**Kick-off: variable vacuum capacitor for RF matching networks**

Builders of 13.56 MHz matching networks need a motor-tuned vacuum capacitor that carries high current without stopping to cool. Each start sweeps the whole range; after that the motor trims all day. We plan 300 a year.

**Electrical**
- Capacitance adjustable from 45 pF or less to 550 pF or more
- 30 kV peak and 650 A RMS, continuous

**Space and connections**
- Stands upright in a space 200 mm in diameter and 450 mm high, shaft included, at every setting; 18 kg at most
- The lower end bolts to a rigid bus plate and the upper end to a flexible strap, each with twelve M6 screws on a 122 mm circle
- The motor sits above. Its insulating coupling has a 12 mm bore and a set screw, and grips 15 mm of shaft
- Cooling water: 8 l/min at 2 bar, proof-tested at 3 bar, through insulating hoses with M18 x 1.5 nuts for flat seats

**Tuning**
- No more than 2 N m at the shaft, which is all the motor gives. It may run into either end of the range at that torque
- Full range in 35 turns or fewer, and no more than 25 pF per turn
- Holds its setting with the motor off

**Life and service**
- Water and surroundings from 5 to 70 °C
- The vacuum is sealed for life; there is no pump on the machine
- Water seals and drive grease can be renewed at a bench without touching the vacuum
- Technicians fit it by hand in tight cabinets, so it must take knocks

We are a vacuum-component maker. Special tooling has to stay small and simple, and final assembly is by hand with ordinary tools.

---

**1. Set the vacuum gap first**

Concentric cylinders give a large area in a round body and keep their gaps as they slide. I choose 2 mm gaps, which see 30 / 2 = 15 kV/mm.

- A 3 mm gap leaves room for only seven gaps. Those need about 75 mm of overlap for 550 pF, and the longer stroke and bellows take the height past 500 mm.
- A 1.5 mm gap raises the field by a third.

Five fixed and five moving cylinders, 1 mm thick and 48 mm long, make nine gaps. Their seats step by 3 mm, so the overlaps alternate between 44 and 41 mm. Mean diameter times overlap, summed over the gaps, is 43,000 mm²; times π × 0.00885 / 2 that is 598 pF from the parallel faces alone. The rims add to it. A 46 mm stroke pulls every pair apart.

**2. Let one bellows seal, conduct and stop rotation**

A sliding contact in vacuum would carry 650 A through dry points that wear with every trim. A bellows between upper plate and moving plate has no rubbing contact. It also keeps the round sleeve from turning with the screw.

It is alloy 625, which keeps its strength through brazing and bake-out, coppered outside where the RF current runs. It measures 72 mm outside and 48 mm inside, with five plies of 0.2 mm and 24 folds. It is 171 mm long at full mesh and 125 mm withdrawn. The moving plate is a cup, so the bellows starts 32 mm below the plate's top face, and the body is shorter by that much.

**3. Put the water inside the bellows**

The current follows about 576 mm of folded surface around a mean circumference of 188 mm. At 0.96 mΩ per square that is 2.9 mΩ, or 1.2 kW at 650 A. Cooling the terminals alone would leave this heat to still air inside the bellows: 1,240 W over 0.11 m² at 10 W/m²K is more than 1,000 K.

Water therefore runs down between flow tube and sleeve, through the sleeve's lower bore, and out over the moving plate. It rises inside the bellows and leaves through twelve holes in the upper plate. The tightest place is the 9 mm bore of the hose unions, 64 mm². There 8 l/min runs at 2.1 m/s, a velocity head of 0.02 bar; even ten of them use only a tenth of the 2 bar.

**4. Turn a screw that stays at one height**

A shaft rising with the electrode would stand 408 + 46 = 454 mm high, over the limit. So the screw hangs on a thrust bearing and lifts a nut on the sleeve.

- Load: at 3 bar proof, air gives 286 N, water 663 N, weight about 40 N and the compressed bellows about 525 N. That is about 1,510 N, and I design for 1,600 N.
- Backlash: dry and at full mesh, 286 + 40 − 255 = 71 N still pushes down, so the thread stays loaded one way.
- Lead: each millimetre changes 14 pF. A 2 mm lead gives 28 pF per turn and a 1 mm lead needs 46 turns; both fail. Tr10x1.5 gives 21 pF and 30.7 turns.
- Torque: 1,600 N × 4.6 mm × tan(3° + 8.8°) is 1.5 N m at a friction of 0.15.

The nut's flange is the stop at both ends. It lands on a washer at maximum capacitance and on the cap's ceiling at minimum.

**5. Guide the electrode close to its rims**

One bush in the head would leave a long overhang. A second bush sits in the flow tube, about 138 mm lower. Play in the guides then moves the rims by less than 0.2 mm, against 2 mm gaps.

**6. Carry the air's load on ledges and close with thin edges**

Air presses each end plate inward with 0.101 MPa × 20,360 mm² = 2,060 N. Each plate's flange rests on a ledge in its copper can. The seal is separate: a 2 mm ring brazed to the plate meets the can's 1 mm lip, and their edges are welded. Welding the 19 mm plate directly would pour heat into copper and nearby brazes.

The insulator is alumina, 174 mm across and 117 mm long between the cans. The cans' feet are thinned to 1.5 mm so that they can follow it as the braze cools.

**7. Make the wet head a plug**

Seals have to come out without touching the vacuum. A brass chamber plugs 10 mm into the upper plate with a radial O-ring. A ring with four M4 screws holds it by a snap ring. Twenty tapped holes keep the ring within 9° of its best angle to the hexagon, where a straight key still passes the flats. Water that passes the sliding seal drains through a side hole ahead of the wiper.

**8. Guard the ceramic's corners**

Silicone rings stretch over both ends of the insulator. A bead in a groove keeps them there when warm.

**Making, at 300 a year**

- Insulator: pressed, grooves turned green, fired; ends and pilots ground in one holding, then metallised
- Can and collar: turned from drawn OFHC copper tube
- Weld rings: spun from copper sheet, with a corner radius of twice the sheet
- End plates and moving plate: turned OFHC copper; threaded holes are blind
- Cylinders: cups spun from 1.5 mm copper sheet, turned on a plug and parted; all ten share one length
- Bellows: hydroformed, with seam-welded cuffs
- Sleeve and flow tube: turned 316L; the sleeve is ground where it slides
- Pump tube: cut copper tube, pinched after pumping
- Chamber (brass) and cap (aluminium): turned from hexagon bar, drilled and painted
- Lead screw (303 stainless), bronze nut and bushes, brass half rings, hold-down ring and pinch cap, aluminium cover: turned
- Stop washer: laser-cut brass
- Edge rings: compression moulded

**Bought:** 51101 thrust bearing, EPDM O-rings, snap rings, hose unions with copper sealing washers, screws, lock washers, label.

**Assembly**

1. Braze can and collar to the insulator; braze the fixed end; braze flow tube and weld ring to the upper plate, all at 850 °C.
2. Braze moving plate, cylinders, bellows and sleeve to the upper end at 790 °C, so the first joints stay solid.
3. Join the ends to the envelope, weld both edges, pump, bake at 400 °C, pinch off and silver the outside.
4. Cap the pinch, press in the lower bush and fit the tube's O-rings.
5. Build the water head, plug it in and clamp it.
6. Fit nut, cap, greased screw with bearing, and cover.
7. Test, then fit edge rings and label.

**Check against the brief**

| Target | Verdict |
|---|---|
| 550 pF or more | met: 598 pF before rim effects, about 650 expected |
| 45 pF or less | to be tested; estimate 36 |
| 30 kV peak | to be tested |
| 650 A | to be tested; about 1.8 kW warms 8 l/min by about 3 K |
| 200 x 450 mm | met: 180 over the fitted edge rings, 408 high at every setting |
| 18 kg | met: about 16 |
| Terminals, coupling, hoses | met: twelve M6 on 122 mm at each end, a 15 mm flat on a 12 mm shaft, M18 x 1.5 |
| 2 N m | met: 1.5 |
| Motor run into either end | to be tested; 2 N m puts about 2,800 N in the screw, 56 MPa at its 7.95 mm waist; at maximum capacitance the cap's three M4 set screws take it, about 930 N each, and their hold in the brass groove has to be worked out first |
| 35 turns, 25 pF per turn | met: 30.7 and 21 |
| Holds with motor off | met: 3° lead angle against about 6° of friction at 0.10 |
| 3 bar proof | to be tested |
| 5 to 70 °C | to be tested; at 70 °C the edge rings keep about 1.4 mm of stretch on a ceramic of nominal size, and only the bead on a small one |
| Vacuum sealed for life | to be tested by leak test and storage |
| Bench service, simple tools | met: keys and pliers free the head, and the sleeve then rests on the flow tube, rims 3 mm clear |
| Small, simple special tooling | not shown: the insulator's pressing tool and the bellows' die have to be sized |
| Knocks | to be tested |

**Weak spots still open**

- The bellows ends the product's life. A full stroke swings its folds through an estimated 600 MPa, so it needs a cycle test before we promise a number of sweeps. The customer has yet to name the starts; a bellows that falls short needs more folds.
- The fixed end has no water. About 160 W may leave through the lower terminal at 650 A, so the customer's bus plate must be cooled. We must ask whether it is; if not, the fixed plate needs a water channel.
- The terminal threads are in soft copper and take 4 N m at most. If the customer's technicians can't keep to that, the plates need thread inserts.

design.py (build123d, millimetres) builds the pieces and their assembly, and ends with product, the parts list, where each made piece names the folder of its shop programs. Its other words: bodies: what moves as one, the first standing still; joins: how the copies of a body hold; joints: a tree, each at 0 in the pose drawn; holds_by: the pair that keeps a setting, or hand, or load; flexible: thin and springy; stops: copies that meet at the end of a range; couples: gears, screws, belts and cables; springs: their two ends; order: each copy with the way it comes from, and how far; show: about six seconds of the product at work; set: formed after fitting; hosted: borne by the machine named in part_of; part_of: the larger machine; yearly: how many are made in a year; spec: the ratings, loads, sizes and flows of such a product; fills: oil, gas, sand, potting or vacuum in a vessel, not drawn; tolerances: datums, sizes and fits that matter, by piece.

FILE: design.py
"""Water-cooled variable vacuum capacitor: 36 to 650 pF, 35 kV peak, 730 A."""
from math import cos, pi, radians

from build123d import *


# Fits and edges
BRAZE_PLAY, WELD_PLAY, SLIP, RUN, TIGHT = 0.1, 0.4, 0.05, 0.04, 0.04  # on the diameter
END_PLAY, BREAK, FINE_BREAK = 0.3, 0.5, 0.3
LEAD_IN, LEAD_IN_DROP = 1.5, 0.5  # ramp for an O-ring, long and deep
# Threads: diameter, pitch, tap drill, blind thread's depth, drilled depth
M3, M4, M6 = (3, 0.5, 2.5, 7, 9), (4, 0.7, 3.3, 10, 12.5), (6, 1, 5, 10, 13)
PORT_D, PORT_PITCH = 13.16, 1.337  # ISO 228 G1/4
CSK_D, CSK_HOLE = 6.8, 3.4  # ISO 10642 M3
CORD, GLAND_W, GLAND_DEEP = 2, 2.7, 1.5  # static O-rings
SNAP_T, SNAP_B, SNAP_DEEP, SNAP_W = 1.5, 2.3, 0.6, 1.6  # flat snap rings SW and SB and their grooves

# Envelope
CERAMIC_D, CERAMIC_H, CERAMIC_Z = 174, 117, 41
CERAMIC_BORE, PILOT_H = 154, 1.5  # a ground pilot at each end centres its can
CAN_D, CAN_H, COLLAR_H = 164, 77, 31
CAN_BORE, CAN_SEAT, FOOT_H = 159, 161, 8  # bored at both ends: a ledge for the plate, a thin foot for the ceramic
LIP_D, LIP_H = 163, 6  # thinned for the closing weld
WELD_RING_T, WELD_RING_H, WELD_RING_R = 2, 9, 4
EDGE_D, EDGE_H, EDGE_BORE, EDGE_LIP, EDGE_R = 177, 13, 164.5, 3, 1
EDGE_GRIP = 3.5  # the ring is drawn as moulded; stretched on by 2%, it measures 180
BEAD_R, BEAD_H = 2, 6  # a bead in the ring lies in a groove of the ceramic, and holds when heat slackens the grip
LABEL_T, LABEL_H, LABEL_ARC, LABEL_Z, LABEL_TURN = 0.2, 31, 50, 182, -159
CAN_Z = CERAMIC_Z + CERAMIC_H

# Terminals: twelve blind M6 in each face, for 4 N m at most in the soft copper
TERMINAL_D, TERMINAL_H, TERMINAL_PCD, TERMINAL_HOLES, TERMINAL_TURN = 133, 19, 122, 12, -54
FLANGE_D, FLANGE_H = CAN_SEAT - BRAZE_PLAY, 3  # centres in the can and puts the air's 2 kN on its ledge
VENT_D, VENT_PCD, VENTS = 3, 154, 2  # empty the pocket behind the flange
LEDGE_DEEP = WELD_RING_H + FLANGE_H
PUMP_D, PUMP_WALL, PUMP_Z, PUMP_H, PINCH_H, RECESS_D, RECESS_H = 8, 1, 3, 15, 2, 88, 14
GUARD_D, GUARD_BORE, GUARD_H, GUARD_END = 19, 14, 13, 1.5  # cap over the pinch
UPPER_Z = CAN_Z + CAN_H - WELD_RING_H
TOP_Z = UPPER_Z + TERMINAL_H

WALL, GAP, TIP_GAP, CYLINDER_H, RIM_R, FIRST_D, PAIRS = 1, 2, 4, 48, 0.4, 86, 5
MOVING_DS = [FIRST_D + 4 * (WALL + GAP) * i for i in range(PAIRS)]
FIXED_DS = [d + 2 * (WALL + GAP) for d in MOVING_DS]
STEP, FLOOR_Z, BOWL_D = 3, 19, 148  # the cylinders sit on concentric steps
SKIM, SKIM_H = 0.3, 3.5  # turned off the cylinder where it sits
FIXED_H = FLOOR_Z + PAIRS * STEP
MOVING_Z, MOVING_D, MOVING_H, MOVING_R, HUB_D = 43, 138, 44, 2, 82
WELL_D, WELL_FLOOR, REGISTER_H, SOCKET_FLOOR = 75, 12, 3, 4  # seats of the bellows' cuff and the sleeve
HUB_H = FLOOR_Z + TIP_GAP + CYLINDER_H - STEP - MOVING_Z
# At 17 N/mm the bellows stands unguided to 6.4 bar across its wall; it works at 3 bar and 450 MPa at most, under its yield as formed
BELLOWS_D, BELLOWS_BORE, BELLOWS_FREE, BELLOWS_PLY, BELLOWS_PLIES, BELLOWS_FOLDS = 72, 48, 156, 0.2, 5, 24
BELLOWS_Z = MOVING_Z + WELL_FLOOR
BELLOWS_H = UPPER_Z - BELLOWS_Z
STROKE, THREAD_D, LEAD = 46, 10, 1.5  # ISO 2904 Tr10x1.5, self-locking, in MoS2 grease
SWEEP = 360 * STROKE / LEAD

# Water chamber; its heights count from the end of the neck
HEX, HEAD_TURN, FRONT = 60, -9, -90
HEX_CORNERS = HEX / cos(radians(30))
NECK_D, NECK_H, SEAM_H, SEAM_GAP, LAND_D = 55, 26, 73, 0.3, 58
PLUG_H, NECK_GLAND, NECK_SNAP = 10, 3, 11
OUTLET_H = 36
INLET_H = 63
MOUTH_D, OUTLET_BORE, OUTLET_TOP, TUBE_SEAT, INLET_BORE = 48, 44, 43, 38, 35
SPIGOT_D, SPIGOT_ROOT, SPIGOT_GROOVE, CHAMBER_H, WASHER_BORE = 50, 47, 4.4, 90, 42
BUSH_D, BUSH_H, BUSH_SEAT, BUSH_GLAND = 40, 13, 71, 1.5
ROD_CORD, ROD_GLAND, ROD_GLAND_D, ROD_GLAND_W = 2.5, 2.5, 32.1, 3.3  # sliding O-ring
DUST_H, WASHER_D, WASHER_HOLE, WASHER_T, WASHER_SNAP_W = 3, 41.8, 29, 2, 1.9
HOLD_D, HOLD_PCD = 77, 70
HOLD_BORE, HOLD_H, HOLD_HOLE, HOLD_SCREWS = 55.2, 6, 4.5, 4
HOLD_PLACES = 20  # tapped holes under the ring: it follows the head within 9 degrees, where a straight key reaches
HOLD_GAP, HOLD_RECESS = 0.2, 59  # the ring bears on the snap ring alone, its screws at 1 N m
HOLD_RECESS_H = NECK_SNAP + SNAP_T - PLUG_H - HOLD_GAP
LOCK_D, LOCK_BORE, LOCK_T = 7, 4.1, 1.2  # DIN 7980 M4, drawn flat and without its slit
STUD_IN, STUD_OUT, UNION_HEX, UNION_HEX_H, UNION_D, UNION_H, UNION_BORE = 8, 4, 19, 6, 18, 21, 9  # G1/4 to M18x1.5
SEAL_BORE, SEAL_T = 13.5, 1.5  # the union seats on this ring, so its stud ends flush with the bore
CHAMBER_Z = TOP_Z - PLUG_H
BUSH_Z = CHAMBER_Z + BUSH_SEAT

# Flow tube and sleeve
TUBE_D, TUBE_BORE, TUBE_R, TUBE_UP, TUBE_DOWN, TUBE_GLANDS = 44, 32.5, 1.5, 54, 120, (45.5, 49.5)
TUBE_TOP_D, TUBE_WAIST, TUBE_WAIST_H = 37.8, 40, 6
WEB_H = TERMINAL_H - PLUG_H
RETURN_D, RETURN_PCD, RETURN_HOLES = 3.5, 44, 12
REST_BORE, REST_H, REST_ROOM, OVERRUN = 25, 4, 30, 1  # without the nut, the sleeve's shoulder rests on the tube's foot and the rims stay 3 clear
SHOULDER_LOW = REST_H + OVERRUN - TUBE_DOWN
LOWER_BUSH_D, LOWER_BUSH_H, LOWER_BUSH_SEAT = 32, 12, SHOULDER_LOW + STROKE + 2
SLEEVE_Z, NUT_Z = MOVING_Z + SOCKET_FLOOR, BUSH_Z + BUSH_H + WASHER_T
SLEEVE_D, SLEEVE_H, STEM_D, STEM_H = 28, NUT_Z - SLEEVE_Z, 24, CHAMBER_Z + SHOULDER_LOW - SLEEVE_Z
WATER_BORE, WATER_DEEP, CROSS_D, CROSS_HS, DRY_BORE, DRY_DEEP = 14, 145, 8, (14, 139), 16, 72
NUT_D, NUT_FLANGE, NUT_BODY, NUT_PCD, NUT_SCREWS = 35, 4, 20, 22, 4

# Cap and drive
CAP_Z, CAP_H, CROWN_R, SET_H, SET_SCREWS, SET_L = CHAMBER_Z + SEAM_H, 77, 12, 6, 3, 6
CEILING_H = NUT_Z + NUT_FLANGE + STROKE - CAP_Z  # stop at least capacitance
WEEP_D, WEEP_H, WEEP_ROOM = 2, SEAM_H + SET_H, 3  # what passes the sliding O-ring runs out of the rear flat
BEARING_D, BEARING_H, RACE_H = 26, 9, 3  # ISO 104 51101, between a shoulder of 20 and a hole of 18
RACE_SEAT, RACE_ROOM, RACE_CLEAR, CAP_HOLE = 26.2, 27, 0.5, 18  # it floats to the nut's axis; its upper race turns clear
COVER_D, COVER_T, COVER_HOLE, COVER_PCD, COVER_SCREWS = 42, 4, 12.5, 33, 6
SHAFT_D, SHAFT_H = 12, 23
FLAT_DEEP, FLAT_H = 1, 15  # for the coupling
SHOULDER_D, SHOULDER_H, SHOULDER_ROOM, SCREW_L, WAIST_D, WAIST_H = 20, 2, 21, 87, 8, 4
HALF_D, HALF_H, HALF_SLIT, CLIP_ROOT, CLIP_D, CLIP_T, CLIP_W = 14, 3.9, 0.5, 13.4, 16.4, 1.2, 1.3  # snap ring SW14
WAIST_LOW = -BEARING_H - END_PLAY - WAIST_H
COVER_Z = CAP_Z + CAP_H
CUT = Mode.SUBTRACT


def ring(outer, inner, z, height, mode=Mode.ADD):
    """Extrudes a ring, or a disc if inner is 0, upward from z."""
    with BuildSketch(Plane.XY.offset(z)) as plan:
        Circle(outer / 2)
        if inner:
            Circle(inner / 2, mode=CUT)
    extrude(plan.sketch, height, mode=mode)


def hexagon(flats, z, height):
    """Extrudes a hexagon with a flat toward -y."""
    with BuildSketch(Plane.XY.offset(z)) as plan:
        RegularPolygon(flats / 2, 6, major_radius=False)
    extrude(plan.sketch, height)


def side_hole(d, z, side=1):
    """Cuts a hole from the axis out through the rear, or with side -1 the front."""
    with BuildSketch(Plane.XZ) as plan, Locations((0, z)):
        Circle(d / 2)
    extrude(plan.sketch, -side * HEX, mode=CUT)


def rims(piece, *places):
    """The circular edges at each (diameter, z)."""
    return [e for e in piece.edges().filter_by(GeomType.CIRCLE)
            if any(abs(2 * e.radius - d) + abs(e.arc_center.Z - z) < 0.001 for d, z in places)]


def lead_in(piece, d, z):
    """Chamfers a rim with the ramp that an O-ring slides over."""
    edge, = rims(piece, (d, z))
    face, = [f for f in piece.faces().filter_by(Plane.XY) if edge in f.edges()]
    chamfer(edge, LEAD_IN_DROP, LEAD_IN, reference=face)


def pattern(pcd, count, z, start=0):
    return [Pos(0, 0, z) * place for place in PolarLocations(pcd / 2, count, start).local_locations]


def tapped(places, thread):
    d, _, drill, depth, drilled = thread
    with Locations(*places):
        CounterBoreHole(drill / 2, d / 2, depth, drilled)


def make_insulator(stock=0):
    low, high, pilot = -stock, CERAMIC_H + stock, FLANGE_D + 2 * stock
    with BuildPart() as p:
        ring(CERAMIC_D, CERAMIC_BORE, low, high - low)
        ring(pilot, CERAMIC_BORE, -PILOT_H, CERAMIC_H + 2 * PILOT_H)
        chamfer(rims(p, (CERAMIC_D, low), (CERAMIC_D, high)), 2 * BREAK)
        chamfer(rims(p, *[(d, z) for d in (pilot, CERAMIC_BORE) for z in (-PILOT_H, CERAMIC_H + PILOT_H)]), BREAK)
        with Locations((0, 0, BEAD_H), (0, 0, CERAMIC_H - BEAD_H)):
            Torus(CERAMIC_D / 2, BEAD_R, mode=CUT)
    return p.part


def make_can(height, stock=0):
    with BuildPart() as p:
        ring(CAN_D, CAN_BORE, 0, height - LIP_H)
        ring(LIP_D, CAN_BORE, height - LIP_H, LIP_H)
        ring(CAN_SEAT - 2 * stock, 0, height - LEDGE_DEEP + stock, LEDGE_DEEP, CUT)
        ring(CAN_SEAT, 0, 0, FOOT_H, CUT)
    return p.part


def make_upper_can():
    return make_can(CAN_H)


def make_lower_collar():
    return make_can(COLLAR_H)


def make_weld_ring():
    outer, inner = CAN_SEAT - WELD_PLAY, CAN_SEAT - WELD_PLAY - 2 * WELD_RING_T
    with BuildPart() as p:
        ring(outer, TERMINAL_D + BRAZE_PLAY, 0, WELD_RING_H)
        fillet(rims(p, (outer, 0)), WELD_RING_R + WELD_RING_T)
        with BuildPart(mode=CUT) as trough:
            ring(inner, 0, WELD_RING_T, WELD_RING_H)
            fillet(rims(trough, (inner, WELD_RING_T)), WELD_RING_R)
    return p.part


def make_fixed_plate():
    with BuildPart() as p:
        ring(TERMINAL_D, PUMP_D - 2 * PUMP_WALL, 0, TERMINAL_H)
        ring(FLANGE_D, 0, TERMINAL_H, FLANGE_H)
        ring(BOWL_D, 0, TERMINAL_H, FIXED_H - TERMINAL_H)
        ring(PUMP_D + BRAZE_PLAY, 0, PUMP_Z, PUMP_H, CUT)
        for i, d in enumerate(FIXED_DS):
            ring(d - SKIM + BRAZE_PLAY, 0, FLOOR_Z + i * STEP, STEP, CUT)
        ring(RECESS_D, 0, 0, RECESS_H, CUT)
        chamfer(rims(p, (TERMINAL_D, 0), (RECESS_D, 0), (BOWL_D, FIXED_H)), BREAK)
        chamfer(rims(p, (FLANGE_D, TERMINAL_H + FLANGE_H)), FINE_BREAK)
        with Locations(*pattern(VENT_PCD, VENTS, TERMINAL_H)):
            Hole(VENT_D / 2)
        tapped([Rot(X=180) * place for place in pattern(TERMINAL_PCD, TERMINAL_HOLES, 0)], M6)
    return p.part


def make_upper_plate():
    with BuildPart() as p:
        ring(TERMINAL_D, TUBE_SEAT, 0, TERMINAL_H)
        ring(FLANGE_D, BELLOWS_D + BRAZE_PLAY, -FLANGE_H, FLANGE_H)
        ring(NECK_D, 0, WEB_H, PLUG_H, CUT)
        chamfer(rims(p, (TERMINAL_D, TERMINAL_H), (BELLOWS_D + BRAZE_PLAY, -FLANGE_H)), BREAK)
        chamfer(rims(p, (TUBE_SEAT, 0), (TUBE_SEAT, WEB_H), (FLANGE_D, -FLANGE_H)), FINE_BREAK)
        lead_in(p, NECK_D, TERMINAL_H)
        with Locations(*pattern(RETURN_PCD, RETURN_HOLES, WEB_H)):
            Hole(RETURN_D / 2)
        with Locations(*pattern(VENT_PCD, VENTS, 0)):
            Hole(VENT_D / 2)
        tapped(pattern(TERMINAL_PCD, TERMINAL_HOLES, TERMINAL_H), M6)
        tapped(pattern(HOLD_PCD, HOLD_PLACES, TERMINAL_H), M4)
    return p.part


def make_moving_plate():
    with BuildPart() as p:
        ring(HUB_D, 0, 0, HUB_H)
        for i, d in enumerate(MOVING_DS):
            ring(d - 2 * WALL + SKIM - BRAZE_PLAY, 0, HUB_H + i * STEP, STEP)
        ring(MOVING_D, 0, HUB_H + PAIRS * STEP, MOVING_H - HUB_H - PAIRS * STEP)
        ring(WELL_D, 0, WELL_FLOOR + REGISTER_H, MOVING_H, CUT)
        ring(BELLOWS_D + BRAZE_PLAY, 0, WELL_FLOOR, REGISTER_H, CUT)
        ring(STEM_D, 0, SOCKET_FLOOR, WELL_FLOOR, CUT)
        fillet(rims(p, (HUB_D, 0), (MOVING_D, MOVING_H), (WELL_D, MOVING_H)), MOVING_R)
        fillet(rims(p, (MOVING_D, HUB_H + PAIRS * STEP)), WALL)
        chamfer(rims(p, (STEM_D, WELL_FLOOR)), BREAK)
    return p.part


def make_cylinder(d):
    """An electrode, seated at z = 0: a fixed one by its outside, a moving one by its bore. The round rim keeps the field down."""
    bore = d - 2 * WALL
    seat = d - SKIM if d in FIXED_DS else bore + SKIM
    with BuildPart() as p:
        ring(d, bore, SKIM_H, CYLINDER_H - SKIM_H)
        ring(*((seat, bore) if d in FIXED_DS else (d, seat)), 0, SKIM_H)
        fillet(rims(p, (seat, 0), (d, CYLINDER_H), (bore, CYLINDER_H)), RIM_R)
    return p.part


def make_bellows():
    """It ends in cuffs at the crests' diameter, 3 long, whose plies are seam-welded shut and brazed into the plates' recesses."""
    with BuildPart() as p:
        ring(BELLOWS_D, BELLOWS_BORE, 0, BELLOWS_H)  # the room of its folds
    return p.part


def make_pump_tube():
    """Pinched shut once the body is pumped out."""
    width, round_z = pi * (PUMP_D - PUMP_WALL) / 2 + PUMP_WALL, PINCH_H + PUMP_D
    with BuildPart() as p:
        with BuildSketch(Plane.XY.offset(PINCH_H)) as pinch:
            SlotOverall(width, 2 * PUMP_WALL, rotation=90)
        with BuildSketch(Plane.XY.offset(round_z)):
            Circle(PUMP_D / 2)
        loft()
        with BuildSketch(Plane.XY.offset(PINCH_H)):
            SlotOverall(width - 2 * PUMP_WALL, SLIP, rotation=90)
        with BuildSketch(Plane.XY.offset(round_z)):
            Circle(PUMP_D / 2 - PUMP_WALL)
        loft(mode=CUT)
        extrude(pinch.sketch, -PINCH_H)
        ring(PUMP_D, PUMP_D - 2 * PUMP_WALL, round_z, PUMP_H - round_z)
    return p.part


def make_pinch_cap():
    with BuildPart() as p:
        ring(GUARD_D, 0, 0, GUARD_H)
        ring(GUARD_BORE, 0, GUARD_END, GUARD_H, CUT)
        chamfer(rims(p, (GUARD_D, 0)), BREAK)
    return p.part


def make_sleeve():
    """Water runs down its lower bore; the lead screw stays dry in the upper one."""
    d, stem = SLEEVE_D - RUN, STEM_D - SLIP
    with BuildPart() as p:
        ring(stem, 0, 0, STEM_H)
        ring(d, 0, STEM_H, SLEEVE_H - STEM_H)
        ring(WATER_BORE, 0, 0, WATER_DEEP, CUT)
        ring(DRY_BORE, 0, SLEEVE_H - DRY_DEEP, DRY_DEEP, CUT)
        chamfer(rims(p, (stem, 0)), BREAK)
        chamfer(rims(p, (d, STEM_H), (DRY_BORE, SLEEVE_H)), FINE_BREAK)
        lead_in(p, d, SLEEVE_H)
        with Locations(*[Location((0, 0, z), (90, 0, 0)) for z in CROSS_HS]):
            Hole(CROSS_D / 2)
        tapped(pattern(NUT_PCD, NUT_SCREWS, SLEEVE_H), M3)
    return p.part


def make_flow_tube(stock=0):
    """Parts the falling water from the rising, and carries the sleeve's lower guide and the sealed body's own stop."""
    waist_z = -WEB_H - TUBE_WAIST_H
    with BuildPart() as p:
        ring(TUBE_D, TUBE_BORE, -TUBE_DOWN, TUBE_DOWN + waist_z)
        ring(TUBE_WAIST, TUBE_BORE, waist_z, TUBE_WAIST_H)
        ring(TUBE_SEAT - SLIP, TUBE_BORE, -WEB_H, WEB_H)
        Cone((TUBE_SEAT - SLIP) / 2, TUBE_TOP_D / 2, LEAD_IN, align=(Align.CENTER, Align.CENTER, Align.MIN))
        ring(TUBE_BORE, 0, 0, LEAD_IN, CUT)
        ring(TUBE_TOP_D, TUBE_BORE, 0, TUBE_UP)
        ring(TUBE_D, REST_BORE, -TUBE_DOWN, REST_H)
        ring(TUBE_D, REST_ROOM, -TUBE_DOWN, TUBE_DOWN + LOWER_BUSH_SEAT)
        ring(TUBE_D, LOWER_BUSH_D - 2 * stock, LOWER_BUSH_SEAT, LOWER_BUSH_H)
        for z in TUBE_GLANDS:
            ring(TUBE_SEAT, TUBE_SEAT - 2 * GLAND_DEEP, z, GLAND_W, CUT)
        fillet(rims(p, (TUBE_D, -TUBE_DOWN), (TUBE_D, waist_z)), TUBE_R)
        chamfer(rims(p, (TUBE_TOP_D, TUBE_UP), (TUBE_BORE, TUBE_UP)), BREAK)
    return p.part


def make_lower_bush():
    """Pressed in over the sleeve after the bake; that closes its bore to a running fit."""
    with BuildPart() as p:
        ring(LOWER_BUSH_D + TIGHT, SLEEVE_D + SLIP, 0, LOWER_BUSH_H)
        chamfer(p.edges().filter_by(GeomType.CIRCLE), BREAK)
    return p.part


def make_water_chamber():
    neck, spigot, washer_z, gutter_z = NECK_D - SLIP, SPIGOT_D - SLIP, BUSH_SEAT + BUSH_H, WEEP_H - WEEP_ROOM / 2
    with BuildPart() as p:
        ring(neck, INLET_BORE, 0, NECK_H)
        hexagon(HEX, NECK_H, SEAM_H - SEAM_GAP - NECK_H)
        ring(LAND_D, 0, SEAM_H - SEAM_GAP, SEAM_GAP)
        ring(spigot, 0, SEAM_H, CHAMBER_H - SEAM_H)
        ring(INLET_BORE, 0, 0, CHAMBER_H, CUT)
        ring(TUBE_SEAT, 0, 0, TUBE_UP + END_PLAY, CUT)
        ring(OUTLET_BORE, 0, 0, OUTLET_TOP, CUT)
        ring(BUSH_D, 0, BUSH_SEAT, BUSH_H, CUT)
        ring(WASHER_BORE, 0, gutter_z, CHAMBER_H, CUT)
        chamfer(rims(p, (OUTLET_BORE, 0)), (MOUTH_D - OUTLET_BORE) / 2)
        chamfer(rims(p, (neck, 0), (spigot, CHAMBER_H), (WASHER_BORE, CHAMBER_H)), BREAK)
        lead_in(p, TUBE_SEAT, OUTLET_TOP)
        lead_in(p, BUSH_D, gutter_z)
        ring(NECK_D, NECK_D - 2 * GLAND_DEEP, NECK_GLAND, GLAND_W, CUT)
        ring(NECK_D, NECK_D - 2 * SNAP_DEEP, NECK_SNAP, SNAP_W, CUT)
        ring(SPIGOT_D, SPIGOT_ROOT, SEAM_H + SET_H - SPIGOT_GROOVE / 2, SPIGOT_GROOVE, CUT)
        ring(WASHER_BORE + 2 * SNAP_DEEP, 0, washer_z + WASHER_T, WASHER_SNAP_W, CUT)
        side_hole(PORT_D, OUTLET_H, -1)
        side_hole(PORT_D, INLET_H)
        side_hole(WEEP_D, WEEP_H)
    return p.part


def make_guide_bush():
    """Its collar centres it; the gutter under the collar gathers what weeps."""
    body, collar, collar_z = BUSH_D - 2 * SLIP, WASHER_BORE - RUN, WEEP_H + WEEP_ROOM / 2 - BUSH_SEAT
    with BuildPart() as p:
        ring(body, SLEEVE_D, 0, collar_z)
        ring(collar, SLEEVE_D, collar_z, BUSH_H - collar_z)
        ring(BUSH_D, BUSH_D - 2 * GLAND_DEEP, BUSH_GLAND, GLAND_W, CUT)
        ring(ROD_GLAND_D, 0, ROD_GLAND, ROD_GLAND_W, CUT)
        ring(ROD_GLAND_D, 0, BUSH_H - DUST_H, DUST_H, CUT)
        chamfer(rims(p, (body, 0), (collar, collar_z), (collar, BUSH_H), (SLEEVE_D, 0)), FINE_BREAK)
        side_hole(WEEP_D, WEEP_H - BUSH_SEAT)
    return p.part


def make_stop_washer():
    with BuildPart() as p:
        ring(WASHER_D, WASHER_HOLE, 0, WASHER_T)
    return p.part


def make_hold_down_ring():
    with BuildPart() as p:
        ring(HOLD_D, HOLD_BORE, 0, HOLD_H)
        ring(HOLD_RECESS, 0, 0, HOLD_RECESS_H, CUT)
        chamfer(rims(p, (HOLD_D, 0), (HOLD_D, HOLD_H), (HOLD_BORE, HOLD_H)), FINE_BREAK)
        with Locations(*pattern(HOLD_PCD, HOLD_SCREWS, HOLD_H)):
            Hole(HOLD_HOLE / 2)
    return p.part


def make_cap():
    with BuildPart() as p:
        hexagon(HEX, 0, CAP_H)
        with BuildPart(mode=Mode.INTERSECT) as crown:
            ring(HEX_CORNERS + SLIP, 0, 0, CAP_H)
            fillet(rims(crown, (HEX_CORNERS + SLIP, CAP_H)), CROWN_R)
        ring(SPIGOT_D, 0, 0, CEILING_H, CUT)
        ring(CAP_HOLE, 0, 0, CAP_H, CUT)
        ring(RACE_SEAT, 0, CAP_H - BEARING_H, BEARING_H, CUT)
        ring(RACE_ROOM, 0, CAP_H - BEARING_H + RACE_H, BEARING_H, CUT)
        chamfer(rims(p, (SPIGOT_D, 0)), BREAK)
        tapped(pattern(COVER_PCD, COVER_SCREWS, CAP_H), M3)
        with Locations(*[place * Rot(Y=90) for place in pattern(HEX, SET_SCREWS, SET_H, FRONT)]):
            Hole(M4[0] / 2, HEX - SPIGOT_D)
        side_hole(WEEP_D, SET_H)
    return p.part


def make_cover_disc():
    with BuildPart() as p:
        ring(COVER_D, COVER_HOLE, 0, COVER_T)
        ring(SHOULDER_ROOM, 0, 0, SHOULDER_H + END_PLAY, CUT)
        ring(RACE_ROOM, 0, 0, RACE_CLEAR, CUT)
        chamfer(rims(p, (COVER_D, 0), (COVER_D, COVER_T)), FINE_BREAK)
        with Locations(*pattern(COVER_PCD, COVER_SCREWS, COVER_T)):
            CounterSinkHole(CSK_HOLE / 2, CSK_D / 2, counter_sink_angle=90)
    return p.part


def make_lead_screw():
    with BuildPart() as p:
        ring(THREAD_D, 0, -SCREW_L, SCREW_L)
        ring(SHAFT_D, 0, WAIST_LOW, SHAFT_H - WAIST_LOW)
        ring(SHOULDER_D, 0, 0, SHOULDER_H)
        ring(SHOULDER_D, WAIST_D - SLIP, WAIST_LOW, WAIST_H, CUT)
        chamfer(rims(p, (SHAFT_D, SHAFT_H)), BREAK)
        chamfer(rims(p, (THREAD_D, -SCREW_L)), LEAD)
        with Locations((0, SHAFT_D - FLAT_DEEP, SHAFT_H - FLAT_H / 2)):
            Box(SHAFT_D, SHAFT_D, FLAT_H, mode=CUT)
    return p.part


def make_half_ring():
    with BuildPart() as p:
        ring(HALF_D, WAIST_D, 0, HALF_H)
        ring(HALF_D, CLIP_ROOT, (HALF_H - CLIP_W) / 2, CLIP_W, CUT)
        split(bisect_by=Plane.YZ.offset(HALF_SLIT / 2))
    return p.part


def make_drive_nut():
    """Its flange is the stop at both ends of the stroke."""
    with BuildPart() as p:
        ring(NUT_D, THREAD_D, 0, NUT_FLANGE)
        ring(DRY_BORE - SLIP, THREAD_D, -NUT_BODY, NUT_BODY)
        chamfer(rims(p, (NUT_D, 0), (NUT_D, NUT_FLANGE), (DRY_BORE - SLIP, -NUT_BODY)), BREAK)
        with Locations(*pattern(NUT_PCD, NUT_SCREWS, NUT_FLANGE)):
            CounterSinkHole(CSK_HOLE / 2, CSK_D / 2, counter_sink_angle=90)
    return p.part


def make_edge_ring():
    with BuildPart() as p:
        ring(EDGE_D, EDGE_BORE, 0, EDGE_H)
        ring(CERAMIC_D - EDGE_GRIP, 0, EDGE_LIP, EDGE_H, CUT)
        fillet(rims(p, (EDGE_D, 0), (EDGE_D, EDGE_H)), EDGE_R)
        with Locations((0, 0, EDGE_LIP + BEAD_H)):
            Torus((CERAMIC_D - EDGE_GRIP) / 2, BEAD_R)
    return p.part


# Bought parts
def make_label():
    with BuildPart() as p:
        with BuildSketch(Plane.XZ), Locations((CAN_D / 2, 0)):
            Rectangle(LABEL_T, LABEL_H, align=Align.MIN)
        revolve(axis=Axis.Z, revolution_arc=LABEL_ARC)
    return p.part


def make_water_fitting():
    with BuildPart() as p:
        hexagon(UNION_HEX, STUD_OUT, UNION_HEX_H)
        with BuildPart(mode=Mode.INTERSECT) as corners:
            ring(UNION_HEX + 4, 0, STUD_OUT, UNION_HEX_H)
            chamfer(corners.edges().filter_by(GeomType.CIRCLE), 1.5)
        ring(PORT_D, 0, -STUD_IN, STUD_IN + SEAL_T)
        ring(UNION_D, 0, SEAL_T, UNION_H - SEAL_T)
        ring(UNION_D, UNION_D - 2, STUD_OUT + UNION_HEX_H, 2, CUT)  # thread relief
        Hole(UNION_BORE / 2)
        chamfer(rims(p, (UNION_D, UNION_H), (UNION_BORE, UNION_H)), BREAK)
    return p.part


def make_plain_ring(outer, inner, height, gap=0):
    with BuildPart() as p:
        ring(outer, inner, 0, height)
        if gap:
            Box(outer, gap, height, align=(Align.MIN, Align.CENTER, Align.MIN), mode=CUT)
    return p.part


def make_bearing_race():
    """The housing washer with the ball cage."""
    with BuildPart() as p:
        ring(BEARING_D, SHAFT_D + 1, 0, RACE_H)
        ring(BEARING_D - 1, SHAFT_D + 1, RACE_H, BEARING_H - 2 * RACE_H)
    return p.part


def make_o_ring(bore, cord):
    with BuildPart() as p:
        Torus((bore + cord) / 2, cord / 2)
    return p.part


def make_clamp_screw():
    """ISO 4762 M4x16."""
    with BuildPart() as p:
        ring(4, 0, -16, 16)
        ring(7, 0, 0, 4)
        chamfer(rims(p, (7, 4), (4, -16)), 0.4)
        with BuildPart(mode=CUT):
            hexagon(3, 1.8, 2.2)
    return p.part


def make_countersunk_screw():
    """ISO 10642 M3x10."""
    with BuildPart() as p:
        ring(3, 0, -10, 10)
        Cone(1.5, 3.36, 1.86, align=(Align.CENTER, Align.CENTER, Align.MAX))
        with BuildPart(mode=CUT):
            hexagon(2, -1.3, 1.3)
    return p.part


def make_set_screw():
    """ISO 4026 M4x6."""
    with BuildPart() as p:
        ring(4, 0, -SET_L, SET_L)
        chamfer(rims(p, (4, -SET_L)), 0.45)
        with BuildPart(mode=CUT):
            hexagon(2, -2.3, 2.3)
    return p.part


def at(z, turn=0):
    return Location((0, 0, z), (0, 0, turn))


if __name__ == "__main__":
    over = Rot(X=180)
    weld_ring, edge_ring, half_ring = make_weld_ring(), make_edge_ring(), make_half_ring()
    fitting, countersunk, clamp_screw, set_screw = make_water_fitting(), make_countersunk_screw(), make_clamp_screw(), make_set_screw()
    lock_washer, sealing_ring = make_plain_ring(LOCK_D, LOCK_BORE, LOCK_T), make_plain_ring(UNION_D, SEAL_BORE, SEAL_T)
    tube_seal = make_o_ring(TUBE_SEAT - 2 * GLAND_DEEP, CORD)
    neck_root, bore_root = NECK_D - 2 * SNAP_DEEP, WASHER_BORE + 2 * SNAP_DEEP
    fixed = [at(FLOOR_Z + i * STEP) for i in range(PAIRS)]
    moving = [at(TIP_GAP + CYLINDER_H) * place * over for place in fixed]
    clamps = pattern(HOLD_PCD, HOLD_SCREWS, TOP_Z + HOLD_GAP + HOLD_H, TERMINAL_TURN)
    ports = [at(CHAMBER_Z + z, HEAD_TURN + turn) * Pos(X=HEX / 2) * Rot(Y=90) for z, turn in ((OUTLET_H, FRONT), (INLET_H, -FRONT))]
    assembly = Compound(children=[
        at(CERAMIC_Z) * make_insulator(),  # Insulator-1
        at(CAN_Z) * make_upper_can(),  # Upper can-1
        at(CERAMIC_Z) * over * make_lower_collar(),  # Lower collar-1
        at(TERMINAL_H) * over * weld_ring,  # Weld ring-1
        at(UPPER_Z) * weld_ring,  # Weld ring-2
        at(0, TERMINAL_TURN) * make_fixed_plate(),  # Fixed plate-1
        at(PUMP_Z) * make_pump_tube(),  # Pump tube-1
        at(RECESS_H - GUARD_H) * make_pinch_cap(),  # Pinch cap-1
        fixed[0] * make_cylinder(FIXED_DS[0]),  # Fixed cylinder 92-1
        fixed[1] * make_cylinder(FIXED_DS[1]),  # Fixed cylinder 104-1
        fixed[2] * make_cylinder(FIXED_DS[2]),  # Fixed cylinder 116-1
        fixed[3] * make_cylinder(FIXED_DS[3]),  # Fixed cylinder 128-1
        fixed[4] * make_cylinder(FIXED_DS[4]),  # Fixed cylinder 140-1
        moving[0] * make_cylinder(MOVING_DS[0]),  # Moving cylinder 86-1
        moving[1] * make_cylinder(MOVING_DS[1]),  # Moving cylinder 98-1
        moving[2] * make_cylinder(MOVING_DS[2]),  # Moving cylinder 110-1
        moving[3] * make_cylinder(MOVING_DS[3]),  # Moving cylinder 122-1
        moving[4] * make_cylinder(MOVING_DS[4]),  # Moving cylinder 134-1
        at(MOVING_Z) * make_moving_plate(),  # Moving plate-1
        at(SLEEVE_Z) * make_sleeve(),  # Sleeve-1
        at(BELLOWS_Z) * make_bellows(),  # Bellows-1
        at(UPPER_Z, TERMINAL_TURN) * make_upper_plate(),  # Upper plate-1
        at(CHAMBER_Z) * make_flow_tube(),  # Flow tube-1
        at(CHAMBER_Z + LOWER_BUSH_SEAT) * make_lower_bush(),  # Lower bush-1
        *[at(CHAMBER_Z + z + GLAND_W / 2) * tube_seal for z in TUBE_GLANDS],  # Tube O-ring
        at(CHAMBER_Z, HEAD_TURN) * make_water_chamber(),  # Water chamber-1
        at(CHAMBER_Z + NECK_GLAND + GLAND_W / 2) * make_o_ring(NECK_D - 2 * GLAND_DEEP, CORD),  # Neck O-ring-1
        at(CHAMBER_Z + NECK_SNAP) * make_plain_ring(neck_root + 2 * SNAP_B, neck_root, SNAP_T, 3),  # Neck snap ring-1
        at(TOP_Z + HOLD_GAP, TERMINAL_TURN) * make_hold_down_ring(),  # Hold-down ring-1
        *[place * lock_washer for place in clamps],  # Lock washer
        *[at(LOCK_T) * place * clamp_screw for place in clamps],  # Clamp screw
        *[place * fitting for place in ports],  # Water fitting
        *[place * sealing_ring for place in ports],  # Sealing ring
        at(BUSH_Z, HEAD_TURN) * make_guide_bush(),  # Guide bush-1
        at(BUSH_Z + BUSH_GLAND + GLAND_W / 2) * make_o_ring(BUSH_D - 2 * GLAND_DEEP, CORD),  # Bush O-ring-1
        at(BUSH_Z + ROD_GLAND + ROD_GLAND_W / 2) * make_o_ring(SLEEVE_D, ROD_CORD),  # Sleeve O-ring-1
        at(BUSH_Z + BUSH_H - DUST_H / 2) * make_o_ring(SLEEVE_D, ROD_CORD),  # Dust wiper-1
        at(BUSH_Z + BUSH_H) * make_stop_washer(),  # Stop washer-1
        at(NUT_Z) * make_plain_ring(bore_root, bore_root - 2 * SNAP_B, SNAP_T, 6),  # Bush snap ring-1
        at(NUT_Z) * make_drive_nut(),  # Drive nut-1
        *[place * countersunk for place in pattern(NUT_PCD, NUT_SCREWS, NUT_Z + NUT_FLANGE)],  # Flange screw, thread lock
        at(CAP_Z, HEAD_TURN) * make_cap(),  # Cap-1
        *[place * Rot(Y=90) * set_screw for place in pattern(SPIGOT_ROOT + 2 * SET_L, SET_SCREWS, CAP_Z + SET_H, HEAD_TURN + FRONT)],  # Set screw, thread lock
        at(COVER_Z, HEAD_TURN) * make_lead_screw(),  # Lead screw-1
        at(COVER_Z - RACE_H) * make_plain_ring(BEARING_D, SHAFT_D, RACE_H),  # Bearing shaft race-1
        at(COVER_Z - BEARING_H) * make_bearing_race(),  # Bearing housing race-1
        *[at(COVER_Z + WAIST_LOW, turn) * half_ring for turn in (0, 180)],  # Half ring
        at(COVER_Z + WAIST_LOW + (HALF_H - CLIP_W) / 2) * make_plain_ring(CLIP_D, CLIP_ROOT, CLIP_T, 2),  # Keeper snap ring-1
        at(COVER_Z, HEAD_TURN) * make_cover_disc(),  # Cover disc-1
        *[place * countersunk for place in pattern(COVER_PCD, COVER_SCREWS, COVER_Z + COVER_T, HEAD_TURN)],  # Cover screw
        at(CERAMIC_Z - EDGE_LIP) * edge_ring,  # Edge ring-1
        at(CAN_Z + EDGE_LIP) * over * edge_ring,  # Edge ring-2
        at(LABEL_Z, LABEL_TURN) * make_label(),  # Label-1
    ])

UP, DOWN = [0, 0, 1], [0, 0, -1]
COPPER, BRASS, BRONZE, ALUMINIUM, RED = "copper OFHC", "brass C360", "bronze CuSn12", "aluminium 6061-T6", "#be2028 paint"
FIXED, MOVING = [f"Fixed cylinder {d}" for d in FIXED_DS], [f"Moving cylinder {d}" for d in MOVING_DS]


def made(material, finish, *names):
    return {n: {"folder": n.lower().replace(" ", "_").replace("-", "_"), "material": material, "finish": finish} for n in names}


def copies(name, count):
    return [f"{name}-{i + 1}" for i in range(count)]


def put(way, travel, *names):
    return {"put": list(names), "from": way, "travel": travel}


def outward(turn, radius=1, z=0):
    return [round(v, 4) for v in Vector(radius, 0, z).rotate(Axis.Z, turn)]


def thread(male, d, pitch, low, high):
    return {"male": male, "d": d, "pitch": pitch, "from": [0, 0, low], "to": [0, 0, high]}


def o_ring(bore, cord):
    return {"bought": f"ORING {bore:g}x{cord}", "material": "rubber EPDM", "finish": "black rubber"}


def snap_ring(size):
    return {"bought": f"flat snap ring (circlip) {size}", "material": "stainless spring steel 301", "finish": "stainless steel", "flexible": True}


product = {
    "name": "Water-cooled variable vacuum capacitor",
    "yearly": 300,
    "part_of": "RF matching network",
    "pieces": {
        **made("ceramic Al2O3", "#e9ecf8 ceramic", "Insulator"),
        **made(COPPER, "silver", "Upper can", "Lower collar", "Weld ring", "Fixed plate", "Upper plate"),  # bare on the vacuum side
        **made(COPPER, "copper", "Moving plate", *FIXED, *MOVING),
        **made("stainless steel 316L", "stainless steel", "Sleeve", "Flow tube"),  # nickel where brazed; the sleeve is polished, without hard chrome
        **made("nickel alloy 625", "copper", "Bellows"),  # keeps its strength through braze and bake; coppered outside, where the RF current runs
        **made(BRONZE, "bronze", "Lower bush", "Guide bush"),
        **made(BRASS, "brass", "Half ring", "Pinch cap"),
        **made("brass C260", "brass", "Stop washer"),
        **made(BRASS, "silver", "Hold-down ring"),
        **made(ALUMINIUM, RED, "Cap", "Cover disc"),
        **made("silicone", "#787b8c rubber", "Edge ring"),
        "Pump tube": {"folder": "pump_tube", "material": COPPER, "finish": "copper", "set": True},
        "Water chamber": {"folder": "water_chamber", "material": BRASS, "finish": RED, "inside": "brass",
                          "threads": [{"male": False, "d": PORT_D, "pitch": PORT_PITCH, "from": [0, side * HEX / 2, z], "to": [0, side * bore / 2, z]}
                                      for side, bore, z in ((-1, OUTLET_BORE, OUTLET_H), (1, INLET_BORE, INLET_H))]},
        "Drive nut": {"folder": "drive_nut", "material": BRONZE, "finish": "bronze",
                      "threads": [thread(False, THREAD_D, LEAD, -NUT_BODY, NUT_FLANGE)]},
        "Lead screw": {"folder": "lead_screw", "material": "stainless steel 303", "finish": "stainless steel",
                       "threads": [thread(True, THREAD_D, LEAD, -SCREW_L, WAIST_LOW)]},
        "Water fitting": {"bought": "hose union G1/4 to M18x1.5, flat seat", "material": "stainless steel 316", "finish": "stainless steel",
                          "hosted": True,  # only its M18 end, which takes the nut of the machine's hose
                          "threads": [thread(True, PORT_D, PORT_PITCH, -STUD_IN, SEAL_T), thread(True, UNION_D, 1.5, STUD_OUT + UNION_HEX_H + 2, UNION_H)]},
        "Sealing ring": {"bought": "soft copper sealing washer for G1/4, 13.5 x 18 x 1.5", "material": "copper", "finish": "copper"},
        **{n: {"bought": "stainless thrust ball bearing 51101, 12 x 26 x 9", "material": "stainless steel 440C", "finish": "stainless steel"}
           for n in ("Bearing shaft race", "Bearing housing race")},
        "Tube O-ring": o_ring(TUBE_SEAT - 2 * GLAND_DEEP, CORD),
        "Neck O-ring": o_ring(NECK_D - 2 * GLAND_DEEP, CORD),
        "Bush O-ring": o_ring(BUSH_D - 2 * GLAND_DEEP, CORD),
        "Sleeve O-ring": o_ring(SLEEVE_D, ROD_CORD),
        "Dust wiper": o_ring(SLEEVE_D, ROD_CORD),
        "Neck snap ring": snap_ring("SW55"),
        "Bush snap ring": snap_ring("SB42"),
        "Keeper snap ring": snap_ring("SW14"),
        "Lock washer": {"bought": "spring lock washer DIN 7980 M4", "material": "stainless spring steel 301", "finish": "stainless steel"},
        "Clamp screw": {"bought": "ISO4762 M4x16", "finish": "stainless steel"},
        "Flange screw, thread lock": {"bought": "ISO10642 M3x10", "finish": "stainless steel"},
        "Cover screw": {"bought": "ISO10642 M3x10", "finish": "stainless steel"},
        "Set screw, thread lock": {"bought": "ISO4026 M4x6", "finish": "blackened steel"},
        "Label": {"bought": "self-adhesive polyester label 72 x 31", "material": "polyester film", "finish": "#dce8f6 plastic", "flexible": True},
    },
    "bodies": {
        "body": [],
        "screw": ["Lead screw-1", "Bearing shaft race-1", "Keeper snap ring-1", *copies("Half ring", 2)],
        "electrode": ["Sleeve-1", "Moving plate-1", "Drive nut-1", *copies("Flange screw, thread lock", NUT_SCREWS), *[f"{n}-1" for n in MOVING]],
    },
    "joins": [
        *[[n, "Insulator-1", "braze"] for n in ("Upper can-1", "Lower collar-1")],
        *[[f"{n}-1", "Fixed plate-1", "braze"] for n in ("Weld ring", "Pump tube", *FIXED)],
        *[[f"{n}-1", "Moving plate-1", "braze"] for n in ("Sleeve", *MOVING)],
        *[[n, "Upper plate-1", "braze"] for n in ("Weld ring-2", "Flow tube-1")],
        ["Lower bush-1", "Flow tube-1", "press"],
        ["Bellows-1", "Upper plate-1", "braze"],
        ["Weld ring-1", "Lower collar-1", "weld"], ["Weld ring-2", "Upper can-1", "weld"],  # TIG edge welds close the body
        *[[n, "Insulator-1", "press"] for n in copies("Edge ring", 2)],  # stretched on by hand
        ["Label-1", "Upper can-1", "glue"], ["Pinch cap-1", "Fixed plate-1", "glue"],
    ],
    "joints": [
        {"name": "tune", "type": "hinge", "on": "body", "moves": "screw", "at": [0, 0, COVER_Z], "axis": DOWN, "range": [0, SWEEP]},  # the nut's stops end it
        # The brazed bellows keeps the round sleeve from turning
        {"name": "lift", "type": "slide", "on": "body", "moves": "electrode", "at": [0, 0, BUSH_Z], "axis": UP, "range": [0, STROKE],
         "holds_by": ["Drive nut-1", "Lead screw-1"]},
    ],
    "couples": [{"follows": "lift", "drive": "tune", "ratio": LEAD / 360, "between": ["Drive nut-1", "Lead screw-1"]}],
    "stops": [{"joint": "lift", "at": 0, "between": ["Drive nut-1", "Stop washer-1"]},
              {"joint": "lift", "at": STROKE, "between": ["Drive nut-1", "Cap-1"]}],
    "springs": [{"copy": "Bellows-1", "from": ["electrode", [0, 0, BELLOWS_Z]], "to": ["body", [0, 0, UPPER_Z]]}],
    "fills": [{"in": "Insulator-1", "of": "vacuum", "litres": 2.8}],
    # Fixed end, envelope and upper end are brazed in centring jigs at 850 C (Ag-Cu-Pd), the moving end at 790 C (Ag-Cu).
    # After the closing welds the body is pumped, baked, pinched off and silvered, with the sleeve centred by a jig.
    # Thread and bearing get MoS2 grease, seals and sleeve silicone grease. Threads, O-rings and snap rings go on by straight moves
    "order": [
        {"group": "fixed end", "steps": [
            {"put": ["Fixed plate-1"]}, put(DOWN, 25, "Weld ring-1", "Pump tube-1"), put(UP, 20, *[f"{n}-1" for n in FIXED])]},
        {"group": "envelope", "steps": [{"put": ["Insulator-1"]}, put(UP, 20, "Upper can-1"), put(DOWN, 20, "Lower collar-1")]},
        {"group": "upper end", "steps": [{"put": ["Upper plate-1"]}, put(DOWN, 70, "Flow tube-1"), put(UP, 70, "Weld ring-2")]},
        {"group": "moving end", "steps": [
            {"put": ["Moving plate-1"]}, put(DOWN, 40, *[f"{n}-1" for n in MOVING]),
            put(UP, 40, "Bellows-1"), put(UP, 120, "@upper end"), put(UP, 250, "Sleeve-1")]},
        {"put": ["@fixed end"]}, put(UP, 80, "@envelope"), put(UP, 220, "@moving end"),
        put(DOWN, 20, "Pinch cap-1"), put(UP, 160, "Lower bush-1"), put(UP, 50, "Tube O-ring-1"), put(UP, 50, "Tube O-ring-2"),
        {"group": "guide", "steps": [
            {"put": ["Guide bush-1"]}, put(DOWN, 15, "Bush O-ring-1"), put(UP, 15, "Sleeve O-ring-1"), put(UP, 10, "Dust wiper-1")]},
        {"group": "water head", "steps": [
            {"put": ["Water chamber-1"]}, put(UP, 30, "@guide"), put(UP, 15, "Stop washer-1"), put(UP, 15, "Bush snap ring-1"),
            put(DOWN, 30, "Hold-down ring-1"), put(DOWN, 20, "Neck snap ring-1"), put(DOWN, 15, "Neck O-ring-1"),
            *[put(outward(HEAD_TURN + turn), 20, f"{n}-{i}") for i, turn in ((1, FRONT), (2, -FRONT)) for n in ("Sealing ring", "Water fitting")]]},
        put(UP, 100, "@water head"), put(UP, 80, *copies("Lock washer", HOLD_SCREWS)), put(UP, 95, *copies("Clamp screw", HOLD_SCREWS)),
        put(UP, 30, "Drive nut-1"), put(UP, 15, *copies("Flange screw, thread lock", NUT_SCREWS)), put(UP, 30, "Cap-1"),
        *[put(outward(HEAD_TURN + FRONT + 360 * i / SET_SCREWS), 15, n) for i, n in enumerate(copies("Set screw, thread lock", SET_SCREWS))],
        {"group": "drive", "steps": [
            {"put": ["Lead screw-1"]}, put(DOWN, 95, "Bearing shaft race-1", "Bearing housing race-1"),
            put(outward(0), 20, "Half ring-1"), put(outward(180), 20, "Half ring-2"), put(DOWN, 85, "Keeper snap ring-1")]},
        put(UP, 95, "@drive"), put(UP, 30, "Cover disc-1"), put(UP, 30, *copies("Cover screw", COVER_SCREWS)),
        put(DOWN, 60, "Edge ring-1"), put(UP, 270, "Edge ring-2"), put(outward(LABEL_TURN + LABEL_ARC / 2), 20, "Label-1"),
    ],
    "show": [{"move": {"tune": SWEEP}, "seconds": 3}, {"move": {"tune": 0}, "seconds": 3}],
    # Three faces keep the gap under the hold-down ring open; two seats keep the electrodes concentric
    "tolerances": {name: {"datums": [[r, 0, datum_z]], "features": [{"at": [face_r, 0, face_z], "place": 0.03}]}
                   for name, r, datum_z, face_r, face_z in (
                       ("Water chamber", (MOUTH_D + NECK_D) / 4, 0, (NECK_D - SNAP_DEEP) / 2, NECK_SNAP),
                       ("Upper plate", (MOUTH_D + NECK_D) / 4, WEB_H, HOLD_D / 2, TERMINAL_H),
                       ("Hold-down ring", HOLD_RECESS / 2 + 1, 0, (HOLD_BORE + HOLD_RECESS) / 4, HOLD_RECESS_H))} | {
        "Insulator": {"datums": [[CAN_D / 2, 0, 0], [FLANGE_D / 2, 0, -BREAK]],
                      "features": [{"at": [FLANGE_D / 2, 0, CERAMIC_H + BREAK], "position": 0.05}]},
        "Flow tube": {"datums": [[(TUBE_SEAT + TUBE_WAIST) / 4, 0, -WEB_H], [(TUBE_SEAT - SLIP) / 2, 0, -WEB_H / 2]],
                      "features": [{"at": [LOWER_BUSH_D / 2, 0, LOWER_BUSH_SEAT + LOWER_BUSH_H / 2], "size": "H6", "position": 0.04}]}},
    "spec": {
        "size": [EDGE_D, EDGE_D, COVER_Z + SHAFT_H], "grams": 16000,
        "mates": [["Upper plate-1", f"PCD {TERMINAL_PCD}", [0, 0, TOP_Z], UP], ["Fixed plate-1", f"PCD {TERMINAL_PCD}", [0, 0, 0], DOWN],
                  *[[n, "M18x1.5"] for n in copies("Water fitting", 2)]],
        "vacuum": ["Insulator-1", "Upper can-1", "Lower collar-1", "Fixed plate-1", "Upper plate-1", "Moving plate-1", "Bellows-1",
                   "Pump tube-1", *copies("Weld ring", 2), *[f"{n}-1" for n in FIXED + MOVING]],
        "mbar": 1e-7, "bake_c": 400,  # only the bare body is baked, before seals and head go on
        "wetted": ["Water chamber-1", "Flow tube-1", "Sleeve-1", "Bellows-1", "Moving plate-1", "Upper plate-1", "Guide bush-1", "Lower bush-1",
                   "Neck O-ring-1", "Bush O-ring-1", "Sleeve O-ring-1", *copies("Tube O-ring", 2), *copies("Water fitting", 2)],
        "meets": ["water"], "bar": 2, "range_c": [5, 80], "watts": 2300,  # loss at 730 A and 13.56 MHz; about 200 W of it leave by the lower terminal
        "flows": [{"of": "water", "bar": 2, "bore": 8,
                   "in": outward(HEAD_TURN - FRONT, HEX / 2 + UNION_H - 2, CHAMBER_Z + INLET_H),
                   "out": outward(HEAD_TURN + FRONT, HEX / 2 + UNION_H - 2, CHAMBER_Z + OUTLET_H)}],
        # Air and water in the bellows, and its own spring, pull on the nut
        "work": [{"drive": "tune", "by": "motor", "out": "lift", "travel": STROKE, "newtons": 1600, "rated": 2000}],  # the machine's stepper
        "loads": [{"on": "Drive nut-1", "newtons": 1600, "way": DOWN}, {"in": "Water chamber-1", "bar": 3},
                  {"on": "Upper plate-1", "newtons": 2060, "way": DOWN}],  # the air on the evacuated body
    },
}
